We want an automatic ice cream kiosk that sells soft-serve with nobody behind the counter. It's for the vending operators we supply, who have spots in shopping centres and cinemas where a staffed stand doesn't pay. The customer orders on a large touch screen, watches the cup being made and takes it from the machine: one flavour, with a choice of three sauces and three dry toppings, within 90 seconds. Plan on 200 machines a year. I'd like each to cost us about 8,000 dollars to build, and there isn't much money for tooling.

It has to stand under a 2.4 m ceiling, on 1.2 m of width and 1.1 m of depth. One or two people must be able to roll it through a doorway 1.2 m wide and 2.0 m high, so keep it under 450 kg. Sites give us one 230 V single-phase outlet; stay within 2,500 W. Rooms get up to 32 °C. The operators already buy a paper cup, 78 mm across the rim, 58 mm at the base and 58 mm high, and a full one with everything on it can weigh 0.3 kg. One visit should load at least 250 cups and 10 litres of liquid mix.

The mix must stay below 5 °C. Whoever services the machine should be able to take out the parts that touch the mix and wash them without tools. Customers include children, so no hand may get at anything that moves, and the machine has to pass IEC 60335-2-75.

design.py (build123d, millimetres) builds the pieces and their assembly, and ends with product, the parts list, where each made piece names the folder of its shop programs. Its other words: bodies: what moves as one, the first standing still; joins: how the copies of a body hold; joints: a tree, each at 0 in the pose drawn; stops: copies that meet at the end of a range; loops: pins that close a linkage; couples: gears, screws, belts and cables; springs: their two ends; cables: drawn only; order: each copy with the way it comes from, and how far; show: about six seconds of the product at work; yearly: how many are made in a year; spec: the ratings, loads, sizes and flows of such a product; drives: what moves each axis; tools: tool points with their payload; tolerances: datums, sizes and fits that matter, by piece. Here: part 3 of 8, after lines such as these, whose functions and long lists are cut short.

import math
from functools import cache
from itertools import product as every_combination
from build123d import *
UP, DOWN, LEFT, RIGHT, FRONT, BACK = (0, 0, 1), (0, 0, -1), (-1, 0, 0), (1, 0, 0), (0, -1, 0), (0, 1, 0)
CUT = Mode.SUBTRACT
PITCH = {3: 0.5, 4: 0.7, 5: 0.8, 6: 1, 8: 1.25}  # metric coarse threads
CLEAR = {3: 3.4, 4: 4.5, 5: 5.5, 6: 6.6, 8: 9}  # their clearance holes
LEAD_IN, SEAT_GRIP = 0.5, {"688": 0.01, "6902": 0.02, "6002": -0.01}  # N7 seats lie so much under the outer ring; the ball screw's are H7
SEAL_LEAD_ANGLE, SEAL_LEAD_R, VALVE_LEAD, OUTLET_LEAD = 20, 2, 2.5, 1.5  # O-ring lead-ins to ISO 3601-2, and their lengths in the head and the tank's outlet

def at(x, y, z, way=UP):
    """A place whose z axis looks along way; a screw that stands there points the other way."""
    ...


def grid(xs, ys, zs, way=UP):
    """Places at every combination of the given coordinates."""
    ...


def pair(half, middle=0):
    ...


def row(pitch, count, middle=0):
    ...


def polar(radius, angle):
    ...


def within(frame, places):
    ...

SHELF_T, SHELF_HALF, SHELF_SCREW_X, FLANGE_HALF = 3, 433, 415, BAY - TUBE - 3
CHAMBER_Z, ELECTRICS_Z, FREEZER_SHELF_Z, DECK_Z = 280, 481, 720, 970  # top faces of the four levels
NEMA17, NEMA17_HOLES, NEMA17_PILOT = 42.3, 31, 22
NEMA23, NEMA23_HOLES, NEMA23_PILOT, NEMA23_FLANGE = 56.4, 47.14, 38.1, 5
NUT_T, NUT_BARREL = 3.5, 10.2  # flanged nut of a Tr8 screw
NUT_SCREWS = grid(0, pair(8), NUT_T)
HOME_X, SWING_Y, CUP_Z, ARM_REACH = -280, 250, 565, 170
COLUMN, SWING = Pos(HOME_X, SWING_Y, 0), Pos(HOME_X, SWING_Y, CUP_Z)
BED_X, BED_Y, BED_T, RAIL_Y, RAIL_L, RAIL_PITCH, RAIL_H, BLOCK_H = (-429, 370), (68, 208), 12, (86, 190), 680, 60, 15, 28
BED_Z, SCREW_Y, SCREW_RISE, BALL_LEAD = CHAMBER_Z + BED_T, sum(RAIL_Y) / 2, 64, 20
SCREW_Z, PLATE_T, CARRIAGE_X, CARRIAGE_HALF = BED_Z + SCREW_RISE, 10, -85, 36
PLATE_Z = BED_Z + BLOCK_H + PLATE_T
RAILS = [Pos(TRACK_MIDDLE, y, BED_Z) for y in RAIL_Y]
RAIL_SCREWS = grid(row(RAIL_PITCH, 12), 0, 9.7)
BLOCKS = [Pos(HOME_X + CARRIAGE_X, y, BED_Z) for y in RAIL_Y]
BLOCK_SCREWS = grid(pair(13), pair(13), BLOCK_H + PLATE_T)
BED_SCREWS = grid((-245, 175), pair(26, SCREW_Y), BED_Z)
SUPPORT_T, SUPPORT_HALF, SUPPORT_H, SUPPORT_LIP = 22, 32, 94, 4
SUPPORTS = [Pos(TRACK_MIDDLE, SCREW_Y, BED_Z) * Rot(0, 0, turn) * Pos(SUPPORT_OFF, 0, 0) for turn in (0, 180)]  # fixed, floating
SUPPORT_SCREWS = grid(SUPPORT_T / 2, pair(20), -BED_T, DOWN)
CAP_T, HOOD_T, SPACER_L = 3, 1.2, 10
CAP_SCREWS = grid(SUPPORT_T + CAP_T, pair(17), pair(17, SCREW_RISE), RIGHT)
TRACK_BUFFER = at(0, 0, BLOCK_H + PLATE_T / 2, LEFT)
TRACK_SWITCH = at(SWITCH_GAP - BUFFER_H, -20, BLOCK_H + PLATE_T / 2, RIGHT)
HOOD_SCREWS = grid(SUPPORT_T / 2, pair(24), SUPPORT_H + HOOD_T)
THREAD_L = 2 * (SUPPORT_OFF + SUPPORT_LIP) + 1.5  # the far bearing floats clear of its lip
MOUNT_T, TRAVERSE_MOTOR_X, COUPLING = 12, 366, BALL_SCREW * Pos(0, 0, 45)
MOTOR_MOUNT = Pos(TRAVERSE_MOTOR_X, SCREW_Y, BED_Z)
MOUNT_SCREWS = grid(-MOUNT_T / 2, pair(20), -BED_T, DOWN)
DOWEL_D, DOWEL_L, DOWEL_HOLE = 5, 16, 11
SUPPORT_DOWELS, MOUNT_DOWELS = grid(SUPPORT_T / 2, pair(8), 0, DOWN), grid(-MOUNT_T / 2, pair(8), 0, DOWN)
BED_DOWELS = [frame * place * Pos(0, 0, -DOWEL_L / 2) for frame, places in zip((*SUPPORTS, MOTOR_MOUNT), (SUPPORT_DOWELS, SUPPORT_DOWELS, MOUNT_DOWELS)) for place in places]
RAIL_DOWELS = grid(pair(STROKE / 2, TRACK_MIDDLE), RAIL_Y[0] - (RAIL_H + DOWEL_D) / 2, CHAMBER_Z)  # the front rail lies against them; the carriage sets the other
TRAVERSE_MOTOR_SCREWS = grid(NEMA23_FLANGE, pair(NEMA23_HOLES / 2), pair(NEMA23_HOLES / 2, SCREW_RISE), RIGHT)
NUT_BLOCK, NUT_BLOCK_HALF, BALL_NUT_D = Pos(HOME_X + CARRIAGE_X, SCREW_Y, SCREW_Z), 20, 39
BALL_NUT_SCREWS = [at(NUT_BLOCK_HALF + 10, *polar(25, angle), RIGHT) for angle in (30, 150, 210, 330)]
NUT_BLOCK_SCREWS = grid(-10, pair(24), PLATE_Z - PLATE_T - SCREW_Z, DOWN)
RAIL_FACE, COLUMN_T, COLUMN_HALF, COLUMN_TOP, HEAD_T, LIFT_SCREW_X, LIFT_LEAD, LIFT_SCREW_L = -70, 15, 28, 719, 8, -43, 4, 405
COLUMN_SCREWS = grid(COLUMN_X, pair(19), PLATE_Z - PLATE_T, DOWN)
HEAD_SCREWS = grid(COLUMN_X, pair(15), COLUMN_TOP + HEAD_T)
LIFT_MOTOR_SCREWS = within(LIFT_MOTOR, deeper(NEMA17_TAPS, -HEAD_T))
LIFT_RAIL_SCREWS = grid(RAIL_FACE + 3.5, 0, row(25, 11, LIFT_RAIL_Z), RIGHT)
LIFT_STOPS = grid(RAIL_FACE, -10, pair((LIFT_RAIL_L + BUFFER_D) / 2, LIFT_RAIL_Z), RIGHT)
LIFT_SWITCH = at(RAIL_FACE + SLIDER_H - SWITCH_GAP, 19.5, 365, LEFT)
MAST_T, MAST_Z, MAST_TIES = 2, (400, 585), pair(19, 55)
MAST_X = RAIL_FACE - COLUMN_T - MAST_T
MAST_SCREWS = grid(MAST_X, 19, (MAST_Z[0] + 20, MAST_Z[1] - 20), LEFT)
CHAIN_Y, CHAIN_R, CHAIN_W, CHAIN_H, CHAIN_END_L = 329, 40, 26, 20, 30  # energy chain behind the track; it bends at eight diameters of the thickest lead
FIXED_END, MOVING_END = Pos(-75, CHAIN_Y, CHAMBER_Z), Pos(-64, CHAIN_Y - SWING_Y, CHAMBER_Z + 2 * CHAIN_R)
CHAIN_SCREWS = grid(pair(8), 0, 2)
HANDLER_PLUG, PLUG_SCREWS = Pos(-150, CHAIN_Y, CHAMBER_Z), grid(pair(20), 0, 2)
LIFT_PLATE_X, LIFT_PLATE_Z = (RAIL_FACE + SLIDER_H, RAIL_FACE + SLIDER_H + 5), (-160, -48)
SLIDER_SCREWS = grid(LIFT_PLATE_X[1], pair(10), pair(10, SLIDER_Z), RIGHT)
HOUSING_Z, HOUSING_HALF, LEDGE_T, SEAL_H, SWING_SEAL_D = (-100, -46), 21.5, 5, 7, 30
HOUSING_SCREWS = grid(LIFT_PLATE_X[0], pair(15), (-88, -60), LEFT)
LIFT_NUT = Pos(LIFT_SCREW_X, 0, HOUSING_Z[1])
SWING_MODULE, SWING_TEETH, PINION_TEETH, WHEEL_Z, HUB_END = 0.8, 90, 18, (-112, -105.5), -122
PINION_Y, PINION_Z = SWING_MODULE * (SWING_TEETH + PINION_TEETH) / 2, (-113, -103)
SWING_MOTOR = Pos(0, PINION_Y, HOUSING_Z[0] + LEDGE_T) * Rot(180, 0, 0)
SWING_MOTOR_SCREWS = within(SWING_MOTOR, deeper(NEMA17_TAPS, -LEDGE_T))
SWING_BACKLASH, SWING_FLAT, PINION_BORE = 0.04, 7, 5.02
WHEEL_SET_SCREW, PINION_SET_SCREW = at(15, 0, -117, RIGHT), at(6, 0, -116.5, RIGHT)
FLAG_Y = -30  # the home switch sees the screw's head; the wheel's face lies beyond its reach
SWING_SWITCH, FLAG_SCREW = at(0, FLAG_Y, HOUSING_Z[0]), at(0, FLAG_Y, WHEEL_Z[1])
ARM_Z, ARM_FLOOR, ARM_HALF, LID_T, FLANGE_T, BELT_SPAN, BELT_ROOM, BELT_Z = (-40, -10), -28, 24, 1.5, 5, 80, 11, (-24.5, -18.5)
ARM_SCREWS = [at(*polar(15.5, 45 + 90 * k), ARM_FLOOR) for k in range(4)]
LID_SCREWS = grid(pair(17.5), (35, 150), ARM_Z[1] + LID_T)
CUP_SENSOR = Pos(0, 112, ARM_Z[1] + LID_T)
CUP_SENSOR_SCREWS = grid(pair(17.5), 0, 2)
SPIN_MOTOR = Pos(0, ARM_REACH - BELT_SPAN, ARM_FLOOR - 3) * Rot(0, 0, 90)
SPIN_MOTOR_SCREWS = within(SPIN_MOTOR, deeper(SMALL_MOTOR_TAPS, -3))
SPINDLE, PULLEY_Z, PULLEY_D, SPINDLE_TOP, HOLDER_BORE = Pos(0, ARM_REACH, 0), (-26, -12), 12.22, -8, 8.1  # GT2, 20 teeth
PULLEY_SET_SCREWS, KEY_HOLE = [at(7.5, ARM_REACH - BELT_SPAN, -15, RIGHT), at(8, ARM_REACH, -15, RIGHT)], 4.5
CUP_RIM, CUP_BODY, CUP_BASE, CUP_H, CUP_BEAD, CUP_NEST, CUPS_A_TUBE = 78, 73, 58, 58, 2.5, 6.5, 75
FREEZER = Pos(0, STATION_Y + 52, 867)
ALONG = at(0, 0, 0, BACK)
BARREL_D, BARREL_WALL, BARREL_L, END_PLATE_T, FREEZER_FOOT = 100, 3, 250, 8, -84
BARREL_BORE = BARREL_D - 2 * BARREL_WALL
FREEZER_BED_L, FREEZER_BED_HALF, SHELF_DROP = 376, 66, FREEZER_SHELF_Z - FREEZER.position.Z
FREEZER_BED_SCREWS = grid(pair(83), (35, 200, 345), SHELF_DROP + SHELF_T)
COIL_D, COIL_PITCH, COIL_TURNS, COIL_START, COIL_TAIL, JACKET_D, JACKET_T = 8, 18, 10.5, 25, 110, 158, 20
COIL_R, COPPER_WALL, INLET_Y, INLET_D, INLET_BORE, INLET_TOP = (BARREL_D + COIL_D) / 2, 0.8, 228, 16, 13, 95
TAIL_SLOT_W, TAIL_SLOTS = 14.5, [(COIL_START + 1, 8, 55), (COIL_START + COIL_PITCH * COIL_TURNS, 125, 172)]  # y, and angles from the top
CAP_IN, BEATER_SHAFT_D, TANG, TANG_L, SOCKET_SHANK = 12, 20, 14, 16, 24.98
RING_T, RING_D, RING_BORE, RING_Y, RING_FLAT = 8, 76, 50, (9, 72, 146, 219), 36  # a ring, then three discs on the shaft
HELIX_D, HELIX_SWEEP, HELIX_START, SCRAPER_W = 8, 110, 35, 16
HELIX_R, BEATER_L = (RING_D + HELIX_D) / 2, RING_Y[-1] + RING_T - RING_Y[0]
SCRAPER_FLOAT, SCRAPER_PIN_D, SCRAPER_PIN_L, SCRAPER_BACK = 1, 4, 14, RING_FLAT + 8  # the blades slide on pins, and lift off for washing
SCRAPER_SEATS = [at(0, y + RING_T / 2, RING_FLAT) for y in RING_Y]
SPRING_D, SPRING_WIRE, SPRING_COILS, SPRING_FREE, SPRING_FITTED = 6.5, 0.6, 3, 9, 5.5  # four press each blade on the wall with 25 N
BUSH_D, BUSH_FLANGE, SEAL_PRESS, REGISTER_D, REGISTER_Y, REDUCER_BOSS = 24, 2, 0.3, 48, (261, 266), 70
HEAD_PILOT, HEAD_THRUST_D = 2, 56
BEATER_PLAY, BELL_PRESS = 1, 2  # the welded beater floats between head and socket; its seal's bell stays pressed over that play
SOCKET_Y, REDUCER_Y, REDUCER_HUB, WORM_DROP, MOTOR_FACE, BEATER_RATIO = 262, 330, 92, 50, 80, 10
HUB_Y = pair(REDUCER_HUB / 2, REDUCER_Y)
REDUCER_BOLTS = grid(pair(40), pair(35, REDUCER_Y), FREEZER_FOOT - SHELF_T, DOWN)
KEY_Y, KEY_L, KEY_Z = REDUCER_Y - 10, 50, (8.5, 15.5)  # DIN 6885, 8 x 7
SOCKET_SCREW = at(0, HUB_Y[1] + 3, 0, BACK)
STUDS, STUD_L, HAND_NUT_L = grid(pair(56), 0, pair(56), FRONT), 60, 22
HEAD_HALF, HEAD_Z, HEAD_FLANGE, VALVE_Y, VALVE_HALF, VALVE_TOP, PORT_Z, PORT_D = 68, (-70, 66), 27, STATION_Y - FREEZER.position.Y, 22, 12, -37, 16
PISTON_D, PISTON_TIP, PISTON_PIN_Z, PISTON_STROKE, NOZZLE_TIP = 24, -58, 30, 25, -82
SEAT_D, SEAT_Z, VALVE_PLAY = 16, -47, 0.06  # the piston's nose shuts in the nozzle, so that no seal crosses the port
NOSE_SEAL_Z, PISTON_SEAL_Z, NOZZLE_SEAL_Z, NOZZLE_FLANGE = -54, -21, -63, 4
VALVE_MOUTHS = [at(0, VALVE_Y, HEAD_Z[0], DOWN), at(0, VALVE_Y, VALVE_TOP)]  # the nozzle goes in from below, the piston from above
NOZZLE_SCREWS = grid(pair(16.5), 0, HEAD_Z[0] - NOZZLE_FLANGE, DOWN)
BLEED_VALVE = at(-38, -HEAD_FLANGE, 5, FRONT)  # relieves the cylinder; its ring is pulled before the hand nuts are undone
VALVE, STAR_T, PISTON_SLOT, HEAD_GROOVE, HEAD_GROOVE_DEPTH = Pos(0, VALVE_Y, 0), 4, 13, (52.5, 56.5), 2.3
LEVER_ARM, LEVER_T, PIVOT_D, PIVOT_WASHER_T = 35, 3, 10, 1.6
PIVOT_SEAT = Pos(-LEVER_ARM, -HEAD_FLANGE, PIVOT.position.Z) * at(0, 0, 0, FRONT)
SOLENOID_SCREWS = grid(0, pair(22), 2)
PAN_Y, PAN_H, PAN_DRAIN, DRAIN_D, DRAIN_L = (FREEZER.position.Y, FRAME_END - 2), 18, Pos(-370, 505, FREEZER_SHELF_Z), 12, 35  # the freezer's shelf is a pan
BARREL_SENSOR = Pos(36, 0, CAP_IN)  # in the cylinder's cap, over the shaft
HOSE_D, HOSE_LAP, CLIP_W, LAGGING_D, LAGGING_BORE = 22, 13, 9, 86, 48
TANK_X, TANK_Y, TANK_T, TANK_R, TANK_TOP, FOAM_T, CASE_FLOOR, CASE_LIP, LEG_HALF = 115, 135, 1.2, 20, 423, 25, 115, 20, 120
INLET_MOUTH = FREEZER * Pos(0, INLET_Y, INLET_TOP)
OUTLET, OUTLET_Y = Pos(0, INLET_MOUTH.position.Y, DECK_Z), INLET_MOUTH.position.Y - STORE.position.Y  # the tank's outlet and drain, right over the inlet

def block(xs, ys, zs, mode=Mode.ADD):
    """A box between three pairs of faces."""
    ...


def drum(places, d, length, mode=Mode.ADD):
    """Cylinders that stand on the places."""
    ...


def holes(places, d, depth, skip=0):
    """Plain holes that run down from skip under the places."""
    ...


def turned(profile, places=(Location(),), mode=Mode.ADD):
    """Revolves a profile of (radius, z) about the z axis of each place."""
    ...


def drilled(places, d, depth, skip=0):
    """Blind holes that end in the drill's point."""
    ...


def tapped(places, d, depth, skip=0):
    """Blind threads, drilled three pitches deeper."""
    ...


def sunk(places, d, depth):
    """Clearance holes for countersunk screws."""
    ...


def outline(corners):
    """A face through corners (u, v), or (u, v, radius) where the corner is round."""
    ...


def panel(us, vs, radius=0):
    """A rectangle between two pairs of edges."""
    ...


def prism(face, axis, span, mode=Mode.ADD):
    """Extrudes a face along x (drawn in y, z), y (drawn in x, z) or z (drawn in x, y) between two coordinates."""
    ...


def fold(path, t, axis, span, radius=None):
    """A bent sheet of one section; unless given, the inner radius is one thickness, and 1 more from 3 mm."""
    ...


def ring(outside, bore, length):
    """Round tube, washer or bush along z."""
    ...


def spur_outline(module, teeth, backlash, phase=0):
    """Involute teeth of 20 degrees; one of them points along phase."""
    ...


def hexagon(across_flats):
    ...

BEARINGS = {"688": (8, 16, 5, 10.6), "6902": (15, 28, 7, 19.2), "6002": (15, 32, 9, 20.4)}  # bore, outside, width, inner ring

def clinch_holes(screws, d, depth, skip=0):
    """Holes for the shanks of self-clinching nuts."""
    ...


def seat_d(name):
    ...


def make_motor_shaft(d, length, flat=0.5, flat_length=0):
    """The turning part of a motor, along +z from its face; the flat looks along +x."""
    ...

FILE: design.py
# ---------------------------------------------------------------- traverse


def track_bed_blank():
    with BuildPart() as bed:
        block(BED_X, BED_Y, (CHAMBER_Z, BED_Z))
        for rail in RAILS:
            holes(within(rail, RAIL_SCREWS), 4, 2 * RAIL_H)
        holes(BED_SCREWS, CLEAR[5], BED_T)
        drum(RAIL_DOWELS, DOWEL_D, BED_T, CUT)
        sunk([*within(SUPPORTS[0], SUPPORT_SCREWS), *within(SUPPORTS[1], SUPPORT_SCREWS), *within(MOTOR_MOUNT, MOUNT_SCREWS)], 6, BED_T)
    return bed.part


def make_track_bed():
    """The last six holes are reamed together with the supports and the motor mount."""
    with BuildPart() as bed:
        add(track_bed_blank())
        holes([at(pin.position.X, pin.position.Y, BED_Z) for pin in BED_DOWELS], DOWEL_D, BED_T)
    return bed.part


def make_screw_support():
    """Stands on the bed; x runs from its inner face outward."""
    seat = grid(SUPPORT_T, 0, SCREW_RISE, RIGHT)
    with BuildPart() as support:
        block((0, SUPPORT_T), pair(SUPPORT_HALF), (0, SUPPORT_H))
        holes(seat, 26, SUPPORT_T)
        seat_bore(seat, seat_d("6002"), SUPPORT_T - SUPPORT_LIP)
        tapped(CAP_SCREWS, 4, 8.5, CAP_T)
        tapped(SUPPORT_SCREWS, 6, 15, BED_T)
        drilled(SUPPORT_DOWELS, DOWEL_D, DOWEL_HOLE)
        tapped(HOOD_SCREWS, 4, 8, HOOD_T)
        tapped([TRACK_BUFFER], 4, 7.5)
        drum(TRACK_SWITCH, 8, 45, CUT)
    return support.part


def seat_bore(places, d, depth):
    """A flat-bottomed bore with a lead-in."""
    turned([(0, 0), (0, -depth), (d / 2, -depth), (d / 2, -LEAD_IN), (d / 2 + LEAD_IN, 0)], places, CUT)


def make_bearing_cap():
    with BuildPart() as cap:
        prism(panel(pair(23), pair(23, SCREW_RISE), 6), "x", (SUPPORT_T, SUPPORT_T + CAP_T))
        holes(grid(SUPPORT_T + CAP_T, 0, SCREW_RISE, RIGHT), 27, CAP_T)
        holes(CAP_SCREWS, CLEAR[4], CAP_T)
    return cap.part


def make_motor_mount():
    with BuildPart() as mount:
        block((-MOUNT_T, 0), pair(SUPPORT_HALF), (0, SUPPORT_H))
        seat_bore(grid(0, 0, SCREW_RISE, RIGHT), NEMA23_PILOT + 0.1, MOUNT_T)
        holes(TRAVERSE_MOTOR_SCREWS, 5, MOUNT_T, NEMA23_FLANGE)
        tapped(MOUNT_SCREWS, 6, 15, BED_T)
        drilled(MOUNT_DOWELS, DOWEL_D, DOWEL_HOLE)
    return mount.part


def make_ball_screw():
    end = -THREAD_L
    with BuildPart() as screw:
        turned([(0, end - 13), (7, end - 13), (7.5, end - 12.5), (7.5, end - 10.1), (7.15, end - 10.1), (7.15, end - 9), (7.5, end - 9), (7.5, end), (10, end), (10, 0), (7.5, 0), (7.5, 40), (6, 40), (6, 59.5), (5.5, 60), (0, 60)])
    return screw.part


def make_screw_spacer():
    return ring(20, 15.1, SPACER_L)


def make_circlip():
    with BuildPart() as clip:
        add(ring(19.5, 14.3, 1))
        block((0, 12), pair(1.5), (0, 1), CUT)
    return clip.part


def make_screw_lock_nut():
    with BuildPart() as nut:
        block(pair(11), pair(11), (0, 10))
        drum(Location(), 27, 10, Mode.INTERSECT)
        drum(Location(), 15, 10, CUT)
    return nut.part


def make_coupling():
    with BuildPart() as coupling:
        turned([(6, 0), (14, 0), (14, 10), (12, 10), (12, 20), (14, 20), (14, 30), (4, 30), (4, 15), (6, 15)])
        holes(grid(14, 0, (5, 25), RIGHT), 4, 12)
    return coupling.part


def make_ball_nut():
    with BuildPart() as nut:
        turned([(10.05, -37), (BALL_NUT_D / 2, -37), (BALL_NUT_D / 2, 0), (31, 0), (31, 10), (10.05, 10)], grid(NUT_BLOCK_HALF, 0, 0, RIGHT))
        block(pair(40), pair(40), pair(23), Mode.INTERSECT)
        holes(BALL_NUT_SCREWS, 5.5, 10)
    return nut.part


def make_nut_block():
    with BuildPart() as housing:
        block(pair(NUT_BLOCK_HALF), pair(SUPPORT_HALF), (PLATE_Z - SCREW_Z, 24))
        seat_bore(grid(NUT_BLOCK_HALF, 0, 0, RIGHT), BALL_NUT_D + 0.1, 2 * NUT_BLOCK_HALF)
        tapped(BALL_NUT_SCREWS, 5, 11.5, 10)
        tapped(NUT_BLOCK_SCREWS, 5, 11.5, PLATE_T)
    return housing.part


def make_carriage():
    left, right = pair(CARRIAGE_HALF, CARRIAGE_X)
    front, to_here = RAIL_Y[0] - SWING_Y - 19, COLUMN.inverse()
    with BuildPart() as plate:
        prism(outline([(left, front, 4), (right, front, 4), (right, -34, 7), (LIFT_SCREW_X + 13, -34, 4), (LIFT_SCREW_X + 13, COLUMN_HALF + 2, 4), (left, COLUMN_HALF + 2, 4)]), "z", (PLATE_Z - PLATE_T, PLATE_Z))
        for place in BLOCKS:
            holes(within(to_here * place, BLOCK_SCREWS), CLEAR[4], PLATE_T)
        holes(within(to_here * NUT_BLOCK, NUT_BLOCK_SCREWS), CLEAR[5], PLATE_T)
        holes(COLUMN_SCREWS, CLEAR[6], PLATE_T)
        holes(grid(LIFT_SCREW_X, 0, PLATE_Z), 10, PLATE_T)
    return plate.part


def make_lift_bush():
    with BuildPart() as bush:
        turned([(4.05, -9), (5, -9), (5, 0), (7.5, 0), (7.5, 1), (4.05, 1)])
    return bush.part


def make_track_hood():
    top = BED_Z + SUPPORT_H + HOOD_T
    with BuildPart() as hood:
        fold([(BED_Y[1] + 4, PLATE_Z + 8), (BED_Y[1] + 4, top), (BED_Y[0] - 4, top), (BED_Y[0] - 4, BED_Z - 6)], HOOD_T, "x", (BED_X[0], TRAVERSE_MOTOR_X + 60))
        for support in SUPPORTS:
            holes(within(support, HOOD_SCREWS), CLEAR[4], HOOD_T)
    return hood.part


# ---------------------------------------------------------------- lift


def make_column():
    with BuildPart() as column:
        block((RAIL_FACE - COLUMN_T, RAIL_FACE), pair(COLUMN_HALF), (PLATE_Z, COLUMN_TOP))
        tapped(LIFT_RAIL_SCREWS, 3, 7.5, 3.5)
        tapped(LIFT_STOPS, 4, 7.5)
        tapped(COLUMN_SCREWS, 6, 16.5, PLATE_T)
        tapped(HEAD_SCREWS, 5, 13.5, HEAD_T)
        tapped(MAST_SCREWS, 4, 7.5, MAST_T)
        drum(LIFT_SWITCH, 8, 45, CUT)
    return column.part


def make_cable_mast():
    """Its foot carries the chain's moving end; the leads are tied to it on their way to the lift's loop."""
    sheet, end = (MAST_X, MAST_X + MAST_T), MOVING_END.position
    foot, leg, tip = end.Z - MAST_T, (MAST_TIES[0], end.Y - CHAIN_W / 2 - 4), end.X + CHAIN_END_L / 2
    with BuildPart() as mast:
        prism(panel((8, MAST_TIES[1] + 7), MAST_Z, 6), "x", sheet)
        fold([(MAST_X, MAST_Z[0]), (MAST_X, foot), (tip, foot)], MAST_T, "y", leg)
        block((end.X - CHAIN_END_L / 2, tip), (leg[1], end.Y + CHAIN_W / 2), (foot, end.Z))
        clinch_holes(within(MOVING_END, CHAIN_SCREWS), 3, MAST_T, 2)
        holes(MAST_SCREWS, CLEAR[4], MAST_T)
        for y, z in every_combination(MAST_TIES, row(75, 3, sum(MAST_Z) / 2)):
            prism(panel(pair(1.5, y), pair(4, z), 1), "x", sheet, CUT)
    return mast.part


def make_chain_end():
    with BuildPart() as end:
        block(pair(CHAIN_END_L / 2), pair(CHAIN_W / 2), (0, CHAIN_H))
        block(pair(CHAIN_END_L / 2), pair(CHAIN_W / 2 - 2.5), (2, CHAIN_H), CUT)
        holes(CHAIN_SCREWS, CLEAR[3], 2)
    return end.part


def make_handler_plug():
    """Panel socket and angled plug, mated."""
    with BuildPart() as plug:
        prism(panel(pair(26), pair(13), 5), "z", (0, 2))
        drum(Pos(0, 0, -22), 21, 22)
        prism(panel(pair(12), pair(12), 5), "z", (2, 28))
        holes(PLUG_SCREWS, CLEAR[3], 2)
    return plug.part


def make_column_head():
    with BuildPart() as head:
        prism(panel((RAIL_FACE - COLUMN_T, LIFT_SCREW_X + 23), pair(COLUMN_HALF), 4), "z", (COLUMN_TOP, COLUMN_TOP + HEAD_T))
        seat_bore(grid(LIFT_SCREW_X, 0, COLUMN_TOP + HEAD_T), NEMA17_PILOT + 0.1, HEAD_T)
        holes(LIFT_MOTOR_SCREWS, CLEAR[3], HEAD_T)
        holes(HEAD_SCREWS, CLEAR[5], HEAD_T)
    return head.part


def make_lift_plate():
    with BuildPart() as plate:
        prism(panel(pair(25), LIFT_PLATE_Z, 4), "x", LIFT_PLATE_X)
        holes(SLIDER_SCREWS, CLEAR[3], 5)
        sunk(HOUSING_SCREWS, 4, 5)
    return plate.part


# ---------------------------------------------------------------- swing and spin


def make_swing_housing():
    h, (low, high), seat, width = HOUSING_HALF, HOUSING_Z, seat_d("6902"), BEARINGS["6902"][2]
    back, front = PINION_Y + h, FLAG_Y - 9
    with BuildPart() as housing:
        prism(outline([(LIFT_PLATE_X[1], -h), (-h, -h, 9), (-h, front, 6), (h, front, 6), (h, back, 5), (-h, back, 5), (-h, h, 9), (LIFT_PLATE_X[1], h)]), "z", (low, low + LEDGE_T))
        block((LIFT_PLATE_X[1], h), pair(h), HOUSING_Z)
        holes(grid(0, 0, high), 24, high - low)
        seat_bore(grid(0, 0, high), SWING_SEAL_D, SEAL_H)
        holes(grid(0, 0, high), seat, SEAL_H + width)
        seat_bore(grid(0, 0, low, DOWN), seat, width)
        holes([LIFT_NUT], NUT_BARREL + 0.3, high - low)
        tapped(within(LIFT_NUT, NUT_SCREWS), 3, 7.5, NUT_T)
        tapped(HOUSING_SCREWS, 4, 8.5, 5)
        drum(SWING_MOTOR, NEMA17_PILOT + 0.1, LEDGE_T, CUT)
        sunk(SWING_MOTOR_SCREWS, 3, LEDGE_T)
        drum(SWING_SWITCH, 8, 45, CUT)
    return housing.part


def make_shaft_seal(bore, outside):
    with BuildPart() as seal:
        turned([(bore / 2, 0), (outside / 2, 0), (outside / 2, SEAL_H), (outside / 2 - 1.5, SEAL_H), (outside / 2 - 1.5, 2), (bore / 2 + 1.5, 2), (bore / 2 + 1.5, SEAL_H - 1), (bore / 2, SEAL_H - 1)])
    return seal.part


def swing_shaft_blank():
    under, shoulder = ARM_Z[0] - FLANGE_T, HOUSING_Z[1] - SEAL_H
    with BuildPart() as shaft:
        turned([(4, HUB_END), (7, HUB_END), (7.5, HUB_END + LEAD_IN), (7.5, shoulder), (8.5, shoulder), (9, shoulder + 1), (9, under), (21, under), (21, ARM_Z[0]), (7.48, ARM_Z[0]), (7.48, ARM_Z[0] + 3.5), (7, ARM_Z[0] + 4), (4, ARM_Z[0] + 4)])
    return shaft.part


def make_swing_shaft():
    with BuildPart() as shaft:
        add(swing_shaft_blank())
        block((SWING_FLAT, 8), pair(5), (HUB_END, WHEEL_Z[0]), CUT)  # flat for the set screw
        holes(ARM_SCREWS, 4, FLANGE_T, ARM_FLOOR - ARM_Z[0])
    return shaft.part


def swing_wheel_blank():
    tip = SWING_MODULE * (SWING_TEETH / 2 + 1)
    with BuildPart() as wheel:
        turned([(7.51, HUB_END), (14.5, HUB_END), (15, HUB_END + LEAD_IN), (15, WHEEL_Z[0]), (tip, WHEEL_Z[0]), (tip, WHEEL_Z[1]), (9.5, WHEEL_Z[1]), (9.5, HOUSING_Z[0]), (8, HOUSING_Z[0]), (7.51, HOUSING_Z[0] - LEAD_IN)])
    return wheel.part


def make_swing_wheel():
    with BuildPart() as wheel:
        add(swing_wheel_blank())
        prism(spur_outline(SWING_MODULE, SWING_TEETH, SWING_BACKLASH), "z", (HUB_END, 0), Mode.INTERSECT)
        holes([WHEEL_SET_SCREW], 4, 10)
        holes([FLAG_SCREW], 4, WHEEL_Z[1] - WHEEL_Z[0])
    return wheel.part


def swing_pinion_blank():
    tip = SWING_MODULE * (PINION_TEETH / 2 + 1)
    with BuildPart() as pinion:
        turned([(PINION_BORE / 2, -120), (6, -120), (6, PINION_Z[0]), (tip, PINION_Z[0]), (tip, PINION_Z[1]), (3, PINION_Z[1]), (PINION_BORE / 2, PINION_Z[1] - LEAD_IN)])
    return pinion.part


def make_swing_pinion():
    with BuildPart() as pinion:
        add(swing_pinion_blank())
        prism(spur_outline(SWING_MODULE, PINION_TEETH, SWING_BACKLASH, 180 / PINION_TEETH), "z", (HUB_END, 0), Mode.INTERSECT)
        holes([PINION_SET_SCREW], 3, 5)
    return pinion.part


def arm_outline(half):
    return panel(pair(half), (-half, ARM_REACH + half), half)


def make_arm():
    with BuildPart() as arm:
        prism(arm_outline(ARM_HALF), "z", ARM_Z)
        prism(arm_outline(BELT_ROOM), "z", (ARM_FLOOR, ARM_Z[1]), CUT)  # room for the belt and the leads
        holes(grid(0, 0, ARM_Z[1]), 41, ARM_Z[1] - ARM_FLOOR)
        seat_bore(grid(0, 0, ARM_Z[0], DOWN), 15, ARM_FLOOR - ARM_Z[0])
        holes(ARM_SCREWS, CLEAR[4], ARM_FLOOR - ARM_Z[0])
        holes([SPINDLE], 13, -ARM_Z[0])
        holes(grid(0, ARM_REACH, ARM_FLOOR), seat_d("688"), 2 * BEARINGS["688"][2])
        holes([SPIN_MOTOR], 25.4, 9)
        drum(SPIN_MOTOR, 7.1, 3, CUT)
        holes(SPIN_MOTOR_SCREWS, CLEAR[3], 3)
        drum(PULLEY_SET_SCREWS, KEY_HOLE, ARM_HALF, CUT)
        holes(grid(0, 70, ARM_FLOOR), 6, ARM_FLOOR - ARM_Z[0])  # the motor's leads
        tapped(LID_SCREWS, 3, 7.5, LID_T)
        tapped(within(CUP_SENSOR, CUP_SENSOR_SCREWS), 3, 7.5, LID_T + 2)
    return arm.part


def make_arm_lid():
    top = ARM_Z[1] + LID_T
    with BuildPart() as lid:
        prism(arm_outline(ARM_HALF), "z", (ARM_Z[1], top))
        holes(LID_SCREWS, CLEAR[3], LID_T)
        holes(within(CUP_SENSOR, CUP_SENSOR_SCREWS), CLEAR[3], LID_T, 2)
        holes(grid(0, ARM_REACH, top), 14, LID_T)
        holes([CUP_SENSOR], 5, LID_T)
    return lid.part


def make_cup_sensor():
    with BuildPart() as sensor:
        prism(panel(pair(22), pair(7), 3), "z", (0, 2))
        prism(panel(pair(7), pair(7), 2), "z", (2, 50))
        drum(at(0, 7, 43, BACK), 8, 1)
        holes(CUP_SENSOR_SCREWS, CLEAR[3], 2)
    return sensor.part


def make_pulley(bore):
    low, high = BELT_Z[0] - 0.5, BELT_Z[1] + 0.5
    with BuildPart() as pulley:
        turned([(bore / 2, PULLEY_Z[0]), (8, PULLEY_Z[0]), (8, low), (PULLEY_D / 2, low), (PULLEY_D / 2, high), (8, high), (8, PULLEY_Z[1]), (bore / 2, PULLEY_Z[1])])
        drum([at(*polar(PULLEY_D / 2 - 0.15, 18 * k), low) for k in range(20)], 1.2, high - low, CUT)
        drum(at(0, 0, PULLEY_SET_SCREWS[0].position.Z, RIGHT), 3, 8, CUT)
    return pulley.part


def make_belt():
    with BuildPart() as belt:
        for r, mode in ((PULLEY_D / 2 + 0.65, Mode.ADD), (PULLEY_D / 2, CUT)):
            prism(panel(pair(r), (ARM_REACH - BELT_SPAN - r, ARM_REACH + r), r), "z", BELT_Z, mode)
    return belt.part


def make_spindle():
    head = ARM_FLOOR - 2 * BEARINGS["688"][2]
    with BuildPart() as spindle:
        turned([(0, head - 1.5), (5.2, head - 1.5), (5.2, head), (4, head), (4, SPINDLE_TOP - LEAD_IN), (3.5, SPINDLE_TOP), (0, SPINDLE_TOP)])
        tapped(grid(0, 0, SPINDLE_TOP), 4, 9.5)
    return spindle.part


def make_cup_holder():
    base = CUP_BASE / 2 + 0.3
    with BuildPart() as holder:
        turned([(0, PULLEY_Z[1]), (6.5, PULLEY_Z[1]), (6.5, -6), (34, -6), (37, -3), (37, 26), (35.5, 26), (base + 2.8, 20), (base, 0), (0, 0)])
        holes(grid(0, 0, PULLEY_Z[1], DOWN), HOLDER_BORE, SPINDLE_TOP - PULLEY_Z[1] + 0.5)
        sunk(grid(0, 0, 0), 4, 12)
    return holder.part


def make_cups(count):
    """Nested paper cups, the lowest standing on z = 0."""
    rim, body, base, wall = CUP_RIM / 2, CUP_BODY / 2, CUP_BASE / 2, 0.5
    top = CUP_H + (count - 1) * CUP_NEST
    beads = [corner for z in (CUP_H + k * CUP_NEST for k in range(count)) for corner in ((body, z - CUP_BEAD), (rim, z - CUP_BEAD), (rim, z), (body, z))]
    with BuildPart() as cups:
        turned([(0, 0), (base, 0), *beads[:-1], (body - wall, top), (body - wall, top - CUP_BEAD), (base - wall, top - CUP_H + wall), (0, top - CUP_H + wall)])
    return cups.part

# ---------------------------------------------------------------- freezer


def make_freezer_bed():
    top, foot, side = FREEZER_FOOT, SHELF_DROP + SHELF_T, FREEZER_BED_HALF
    with BuildPart() as bed:
        fold([(95, foot), (side, foot), (side, top), (-side, top), (-side, foot), (-95, foot)], SHELF_T, "y", (0, FREEZER_BED_L))
        for end in (0, FREEZER_BED_L):  # clears the pan's rim
            block(pair(100), pair(9, end), (SHELF_DROP, SHELF_DROP + PAN_H + 3), CUT)
        holes(FREEZER_BED_SCREWS, CLEAR[6], SHELF_T)
        holes(REDUCER_BOLTS, CLEAR[8], SHELF_T)
        holes(grid(0, SOCKET_Y + 8, top), 16, SHELF_T)  # drains a leaking shaft seal
    return bed.part


def make_front_plate():
    with BuildPart() as plate:
        prism(panel(pair(85), (FREEZER_FOOT, 80), 3), "y", (0, END_PLATE_T))
        drum(ALONG, BARREL_D + 0.2, END_PLATE_T, CUT)
        holes(STUDS, 8, END_PLATE_T)
    return plate.part


def make_rear_plate():
    with BuildPart() as plate:
        prism(outline([(-60, FREEZER_FOOT), (60, FREEZER_FOOT), (60, 60, 30), (-60, 60, 30)]), "y", (BARREL_L, BARREL_L + END_PLATE_T))
        drum(ALONG * Pos(0, 0, BARREL_L), 50.2, END_PLATE_T, CUT)
        prism(panel(pair(7), (0, BARREL_SENSOR.position.X + 7), 7), "y", (BARREL_L, BARREL_L + END_PLATE_T), CUT)  # notch for the sensor
    return plate.part


def make_freezing_cylinder():
    with BuildPart() as barrel:
        drum(ALONG, BARREL_D, BARREL_L)
        drum(ALONG, BARREL_BORE, BARREL_L, CUT)
        drum(at(0, INLET_Y, 0), INLET_D, BARREL_D, CUT)
    return barrel.part


def make_cylinder_cap():
    """Along z from the face that the mix wets."""
    with BuildPart() as cap:
        add(cylinder_cap_blank())
        holes([BARREL_SENSOR], 6, CAP_IN)
    return cap.part


def cylinder_cap_blank():
    """Shrunk into the bore before it is welded, so that no crevice is left."""
    r, bush, bush_end = BARREL_BORE / 2 + 0.02, BUSH_D / 2, CAP_IN + END_PLATE_T
    step, end = (y - BARREL_L + CAP_IN for y in REGISTER_Y)
    with BuildPart() as cap:
        turned([(bush + LEAD_IN, 0), (r - LEAD_IN, 0), (r, LEAD_IN), (r, CAP_IN), (25, CAP_IN), (25, step), (REGISTER_D / 2, step), (REGISTER_D / 2, end - LEAD_IN), (REGISTER_D / 2 - LEAD_IN, end),
                (19.5, end), (19.5, bush_end), (bush, bush_end), (bush, LEAD_IN)])
    return cap.part


def make_beater_bush():
    bore = BEATER_SHAFT_D / 2 + 0.075
    with BuildPart() as bush:
        turned([(bore, -BUSH_FLANGE), (18, -BUSH_FLANGE), (18, 0), (BUSH_D / 2, 0), (BUSH_D / 2, CAP_IN + END_PLATE_T), (bore, CAP_IN + END_PLATE_T)])
    return bush.part


def make_beater_seal():
    """At its free length. Rides on the shaft behind the last disc and comes out with it; its own spring and the pressure press its bell on the bush's flange."""
    r, length = BEATER_SHAFT_D / 2, BARREL_L - CAP_IN - BUSH_FLANGE - RING_Y[-1] - RING_T + BELL_PRESS
    with BuildPart() as seal:
        turned([(r - SEAL_PRESS, 0), (r + 4, 0), (r + 4, 4), (r + 7, length - 2), (r + 7, length), (r + 4, length), (r - SEAL_PRESS, 4)])
    return seal.part


def reducer_spigot_blank():
    start, face, bore, seat = REGISTER_Y[0], REDUCER_Y - 43, REGISTER_D / 2 + 0.02, REDUCER_BOSS / 2 + 0.02
    with BuildPart() as spigot:
        turned([(bore + LEAD_IN, start), (29, start), (29, face - 6), (39, face - 6), (39, face + 4.5), (seat + LEAD_IN, face + 4.5), (seat, face + 4), (seat, face), (bore, face), (bore, start + LEAD_IN)], [ALONG])
    return spigot.part


def make_reducer_spigot():
    """Centres the reducer's output boss on the cylinder's cap; the reducer's feet are then shimmed, which is not drawn"""
    with BuildPart() as spigot:
        add(reducer_spigot_blank())
        drum([at(0, SOCKET_Y + 11, 0, way) for way in (UP, DOWN, LEFT, RIGHT)], 8, 30, CUT)  # a leak runs out
    return spigot.part


def make_screw_in_valve(elbow):
    """M6, with its seat on z = 0."""
    with BuildPart() as valve:
        drum(Pos(0, 0, -CAP_IN), 6, CAP_IN)
        prism(hexagon(10), "z", (0, 14))
        drum(Pos(0, 0, 14), 9, 9)
        if elbow:
            drum(at(0, 0, 19, RIGHT), 4, 16)
    return valve.part


def make_mix_hose():
    """A short sleeve from the tank's outlet to the cylinder's inlet right under it."""
    return ring(HOSE_D, INLET_D, OUTLET.position.Z - INLET_MOUTH.position.Z + 2 * HOSE_LAP)


def make_feed_lagging():
    """Closes the cold space between the store's floor and the cylinder's jacket."""
    with BuildPart() as lagging:
        drum(at(0, INLET_Y, 0), LAGGING_D, DECK_Z + CASE_FLOOR - FREEZER.position.Z)
        drum(at(0, INLET_Y, 0), LAGGING_BORE, DECK_Z, CUT)
        drum(ALONG, JACKET_D, REDUCER_Y, CUT)
    return lagging.part


def make_hose_clip():
    r = HOSE_D / 2 - 0.3
    with BuildPart() as clip:
        add(ring(2 * r + 1.2, 2 * r, CLIP_W))
        block((r + 0.4, r + 9), pair(7), (0, CLIP_W))
        prism(Pos(r + 5, CLIP_W / 2) * hexagon(7), "y", (7, 13))
    return clip.part


def make_mix_inlet():
    return ring(INLET_D, INLET_BORE, INLET_TOP - BARREL_BORE / 2)


def swept(path, d, wall=0, heading=None):
    """Rod or tube along a path; heading is the normal of its first section."""
    with BuildPart() as rod:
        with BuildSketch(Plane(path @ 0, z_dir=heading or path % 0)):
            Circle(d / 2)
            if wall:
                Circle(d / 2 - wall, mode=CUT)
        sweep(path=path, is_frenet=path.edges()[0].geom_type != GeomType.LINE)
    return rod.part


def coil_path():
    """Along z; it starts on +x, and both tails leave toward -y."""
    return Helix(COIL_PITCH, COIL_PITCH * COIL_TURNS, COIL_R, mode=Mode.PRIVATE)


def make_evaporator():
    turns = coil_path()
    with BuildPart() as coil:
        add(swept(turns, COIL_D, COPPER_WALL, BACK))
        with Locations(*[at(*(turns @ t), FRONT) for t in (0, 1)]):
            add(ring(COIL_D, COIL_D - 2 * COPPER_WALL, COIL_TAIL))
    return coil.part


def jacket_half(side, slots=()):
    with BuildPart() as shell:
        drum(ALONG * Pos(0, 0, END_PLATE_T), JACKET_D, BARREL_L - END_PLATE_T)
        drum(ALONG, JACKET_D - 2 * JACKET_T, BARREL_L, CUT)
        block((0, side * JACKET_D), (0, BARREL_L), pair(JACKET_D), Mode.INTERSECT)
        drum(at(0, INLET_Y, 0), INLET_D + 1, JACKET_D, CUT)
        for y, start, end in slots:
            prism(outline([(0, 0), polar(JACKET_D, 90 - side * start), polar(JACKET_D, 90 - side * end)]), "y", pair(TAIL_SLOT_W / 2, y), CUT)
    return shell.part


def make_left_jacket():
    return jacket_half(-1, TAIL_SLOTS)


def make_right_jacket():
    return jacket_half(1)


def make_expansion_valve():
    """Along z from its outlet socket."""
    with BuildPart() as valve:
        turned([(0, 10), (COIL_D / 2 + 0.03, 10), (COIL_D / 2 + 0.03, 0), (5.5, 0), (5.5, 16), (11, 16), (11, 40), (5, 40), (5, 58), (0, 58)])
        turned([(0, 0), (8, 0), (8, 26), (20, 28), (20, 32), (0, 36)], grid(0, 0, 28, LEFT))
    return valve.part


def make_solenoid_valve():
    with BuildPart() as valve:
        prism(panel(pair(14), pair(29), 3), "z", (0, 2))
        block(pair(20), pair(12), (2, 30))
        drum(at(-45, 0, 16, RIGHT), 8, 90)
        prism(panel(pair(19), pair(15), 6), "z", (30, 75))
        holes(SOLENOID_SCREWS, CLEAR[4], 2)
    return valve.part


def make_suction_regulator():
    with BuildPart() as valve:
        prism(panel(pair(14), pair(29), 3), "z", (0, 2))
        block(pair(20), pair(12), (2, 30))
        drum(at(-45, 0, 16, RIGHT), 8, 90)
        turned([(0, 30), (15, 30), (15, 85), (9, 92), (9, 104), (0, 104)])
        holes(SOLENOID_SCREWS, CLEAR[4], 2)
    return valve.part


def beater_ring(bore):
    with BuildPart() as plate:
        drum(ALONG, RING_D, RING_T)
        block(pair(RING_D), (0, RING_T), pair(RING_FLAT), Mode.INTERSECT)
        drum(ALONG, bore, RING_T, CUT)
        for way in (UP, DOWN):
            drilled([at(0, RING_T / 2, RING_FLAT * way[2], way)], SCRAPER_PIN_D, SCRAPER_PIN_L + RING_FLAT - SCRAPER_BACK)
    return plate.part


def make_beater_ring():
    return beater_ring(RING_BORE)


def make_beater_disc():
    with BuildPart() as disc:
        add(beater_ring(BEATER_SHAFT_D + 0.2))
        drum(grid(pair(24), 0, 0, BACK), 11, RING_T, CUT)  # the mix passes
    return disc.part


def helix_path():
    return Helix(BEATER_L * 360 / HELIX_SWEEP, BEATER_L, HELIX_R, mode=Mode.PRIVATE)


def make_beater_helix():
    return swept(helix_path(), HELIX_D)


def make_scraper():
    """Its edge lies on the wall."""
    half, under = SCRAPER_W / 2, RING_FLAT + SCRAPER_FLOAT
    tip = math.sqrt((BARREL_BORE / 2 - 0.01) ** 2 - half**2)
    with BuildPart() as blade:
        prism(outline([(-half, under), (half, under), (half, tip), (half - 0.8, tip), (half - 2, SCRAPER_BACK), (-half, SCRAPER_BACK)]), "y", (RING_Y[0] - 1, RING_Y[0] + BEATER_L + 3))
        drum(SCRAPER_SEATS, SCRAPER_PIN_D + 0.7, SCRAPER_BACK, CUT)  # room for the acetal to shrink in the cold
        drum(SCRAPER_SEATS, SPRING_D + 0.5, SPRING_FITTED, CUT)
    return blade.part


def make_scraper_spring():
    return ring(SPRING_D, SPRING_D - 2 * SPRING_WIRE, SPRING_FITTED)


def beater_shaft_blank():
    r, start, end = BEATER_SHAFT_D / 2, RING_Y[1] - 5, SOCKET_Y + TANG_L
    with BuildPart() as shaft:
        turned([(0, start), (r - 1, start), (r, start + 1), (r, end - 2), (r - 1, end), (0, end)], [ALONG])
    return shaft.part


def make_beater_shaft():
    with BuildPart() as shaft:
        add(beater_shaft_blank())
        for side in (-1, 1):
            block((side * (TANG / 2 - 0.1), side * BEATER_SHAFT_D), (SOCKET_Y - 1, REDUCER_Y), pair(BEATER_SHAFT_D), CUT)
    return shaft.part


def drive_socket_blank():
    end = HUB_Y[1] - 1
    with BuildPart() as socket:
        turned([(0, SOCKET_Y), (17, SOCKET_Y), (18, SOCKET_Y + 1), (18, HUB_Y[0]), (SOCKET_SHANK / 2, HUB_Y[0]), (SOCKET_SHANK / 2, end - 1), (11.5, end), (0, end)], [ALONG])
        tapped([SOCKET_SCREW], 8, 18, 4)
    return socket.part


def keyway_outline():
    return panel(pair(4), pair(KEY_L / 2, KEY_Y), 4)


def make_drive_socket():
    with BuildPart() as socket:
        add(drive_socket_blank())
        block(pair(TANG / 2), (SOCKET_Y, SOCKET_Y + TANG_L), pair(20), CUT)
        prism(keyway_outline(), "z", KEY_Z, CUT)
    return socket.part


def make_key():
    with BuildPart() as key:
        prism(keyway_outline(), "z", KEY_Z)
    return key.part


def make_reducer_case():
    """Worm reducer, size 50, with the worm below."""
    worm = at(0, REDUCER_Y, -WORM_DROP, RIGHT)
    with BuildPart() as case:
        prism(panel(pair(60), (FREEZER_FOOT, 60), 8), "y", pair(43, REDUCER_Y))
        turned([(0, 60), (28, 60), (28, MOTOR_FACE - 8), (60, MOTOR_FACE - 8), (60, MOTOR_FACE), (40, MOTOR_FACE), (40, MOTOR_FACE - 4), (0, MOTOR_FACE - 4)], [worm])
        for side in (-1, 1):
            turned([(35, 38), (56, 38), (56, 43), (35, 43)], grid(0, REDUCER_Y, 0, (0, side, 0)), CUT)
        turned([(0, -43), (20.1, -43), (20.1, -12.2), (39.2, -12.2), (39.2, 12.2), (20.1, 12.2), (20.1, 43), (0, 43)], grid(0, REDUCER_Y, 0, BACK), CUT)
        turned([(0, -50), (10.6, -50), (10.6, 35), (15.1, 35), (15.1, MOTOR_FACE), (0, MOTOR_FACE)], [worm], CUT)
        holes(REDUCER_BOLTS, 8, 15, SHELF_T)
    return case.part


def make_reducer_wheel():
    with BuildPart() as wheel:
        turned([(12.5, -46), (20, -46), (20, -12), (39, -12), (39, 12), (20, 12), (20, 46), (12.5, 46)], grid(0, REDUCER_Y, 0, BACK))
        block(pair(4.02), HUB_Y, (0, 15.8), CUT)
    return wheel.part


def make_reducer_worm():
    with BuildPart() as worm:
        turned([(0, 4.5), (15, 4.5), (15, 44.8), (10.5, 44.8), (10.5, 129.8), (0, 129.8)])
        drum(Location(), 19, 41, CUT)
        block((0, 12.3), pair(3.02), (0, 41), CUT)
    return worm.part


def make_beater_motor():
    with BuildPart() as motor:
        turned([(0, -237), (66, -237), (78, -220), (78, -165), (66, -165), (66, -30), (56, -22), (56, -12), (60, -12), (60, 0), (40, 0), (40, 3), (0, 3)])
        with Locations(*[Rot(0, 0, 15 * k) * Pos(71, 0, -98) for k in range(3, 22)]):
            Box(14, 2.5, 134)
        block((58, 124), pair(49), (-140, -42))  # terminal box
        holes(grid(0, 0, 3), 19.1, 13)
    return motor.part


def make_beater_rotor():
    with BuildPart() as rotor:
        add(make_motor_shaft(19, 40))
        block((0, 12), pair(3), (7, 37))
    return rotor.part


def make_stud():
    with BuildPart() as stud:
        drum(Pos(0, 0, -STUD_L), 8, STUD_L)
    return stud.part


def make_hand_nut():
    with BuildPart() as nut:
        turned([(4, 0), (8, 0), (8, 8), (9.5, 8), (10, 8.5), (10, HAND_NUT_L - 1), (9, HAND_NUT_L), (4, HAND_NUT_L)])
    return nut.part


def seal_groove(places, radii, depth):
    turned([(radii[0], -depth), (radii[1], -depth), (radii[1], 0), (radii[0], 0)], places, CUT)


def seal_lead_in(places, bore, length):
    """A cone at the mouth of a bore that an O-ring enters, rounded where it meets the bore."""
    r, flare = bore / 2, length * math.tan(math.radians(SEAL_LEAD_ANGLE))
    turned([(0, 0), (0, -2 * length), (r, -2 * length), (r, -length, SEAL_LEAD_R), (r + flare, 0)], places, CUT)


def dispensing_head_blank():
    with BuildPart() as head:
        prism(panel(pair(HEAD_HALF), HEAD_Z, 10), "y", (-HEAD_FLANGE, 0))
        prism(outline([(-VALVE_HALF, HEAD_Z[0]), (VALVE_HALF, HEAD_Z[0]), (VALVE_HALF, VALVE_TOP, 6), (-VALVE_HALF, VALVE_TOP, 6)]), "y", (VALVE_Y - VALVE_HALF, 0))
        drum(ALONG, BARREL_BORE - 0.15, HEAD_PILOT)  # centres the head in the bore
        drum(ALONG, HEAD_THRUST_D, RING_Y[0] - BEATER_PLAY)
        drum(ALONG, RING_BORE - 0.4, RING_Y[0] + RING_T)  # carries the beater's front ring
        seal_groove([ALONG], HEAD_GROOVE, HEAD_GROOVE_DEPTH)
        drum(at(0, VALVE_Y, HEAD_Z[0]), PISTON_D, VALVE_TOP - HEAD_Z[0], CUT)
        holes(grid(0, HEAD_PILOT, PORT_Z, BACK), PORT_D, HEAD_PILOT - VALVE_Y)
        holes([BLEED_VALVE], 6, CAP_IN + 2)
        holes([BLEED_VALVE], 6 - PITCH[6], HEAD_FLANGE + HEAD_PILOT)
        drum(STUDS, CLEAR[8], HEAD_FLANGE, CUT)
        tapped([PIVOT_SEAT], 6, 18.5)
        tapped(within(VALVE, NOZZLE_SCREWS), 4, 9.5, NOZZLE_FLANGE)
    return head.part


def make_dispensing_head():
    with BuildPart() as head:
        add(dispensing_head_blank())
        seal_lead_in(VALVE_MOUTHS, PISTON_D, VALVE_LEAD)
    return head.part


def ring_groove(bore, z):
    """Corners, rising, of the groove in which a 2.5 cord is squeezed by a fifth."""
    r, root = bore / 2 - VALVE_PLAY, bore / 2 - 2
    return [(r, z - 1.7), (root, z - 1.7), (root, z + 1.7), (r, z + 1.7)]


def piston_blank():
    r, nose, shoulder, top = PISTON_D / 2 - VALVE_PLAY, SEAT_D / 2 - VALVE_PLAY, SEAT_Z + 1, PISTON_PIN_Z + 8
    with BuildPart() as piston:
        turned([(0, PISTON_TIP), (nose - LEAD_IN, PISTON_TIP), (nose, PISTON_TIP + LEAD_IN), *ring_groove(SEAT_D, NOSE_SEAL_Z), (nose, shoulder), (r - LEAD_IN, shoulder), (r, shoulder + LEAD_IN),
                *ring_groove(PISTON_D, PISTON_SEAL_Z), (r, top - 1), (r - 1, top), (0, top)])
    return piston.part


def make_piston():
    with BuildPart() as piston:
        add(piston_blank())
        block(pair(PISTON_D), pair(LEVER_T / 2 + 0.3), (PISTON_PIN_Z - PISTON_SLOT, PISTON_PIN_Z + 8), CUT)
        drum(at(0, -PISTON_D / 2, PISTON_PIN_Z, BACK), 4, PISTON_D, CUT)
    return piston.part


def nozzle_blank():
    r, seat, under = PISTON_D / 2 - VALVE_PLAY, SEAT_D / 2, HEAD_Z[0] - NOZZLE_FLANGE
    with BuildPart() as nozzle:
        turned([(4.5, NOZZLE_TIP), (11.5, NOZZLE_TIP), (11.5, under), (21, under), (21, HEAD_Z[0]), (r, HEAD_Z[0]), *ring_groove(PISTON_D, NOZZLE_SEAL_Z), (r, SEAT_Z - LEAD_IN), (r - LEAD_IN, SEAT_Z),
                (seat + 0.8, SEAT_Z), (seat, SEAT_Z - 2.2), (seat, NOZZLE_TIP + STAR_T), (4.5, NOZZLE_TIP + STAR_T)])
    return nozzle.part


def nozzle_star():
    return outline([polar(5, 30 * k) if k % 2 else (*polar(9.3, 30 * k), 1.2) for k in range(12)])


def make_nozzle():
    with BuildPart() as nozzle:
        add(nozzle_blank())
        prism(nozzle_star(), "z", (NOZZLE_TIP, NOZZLE_TIP + STAR_T), CUT)
        holes(NOZZLE_SCREWS, CLEAR[4], NOZZLE_FLANGE)
    return nozzle.part
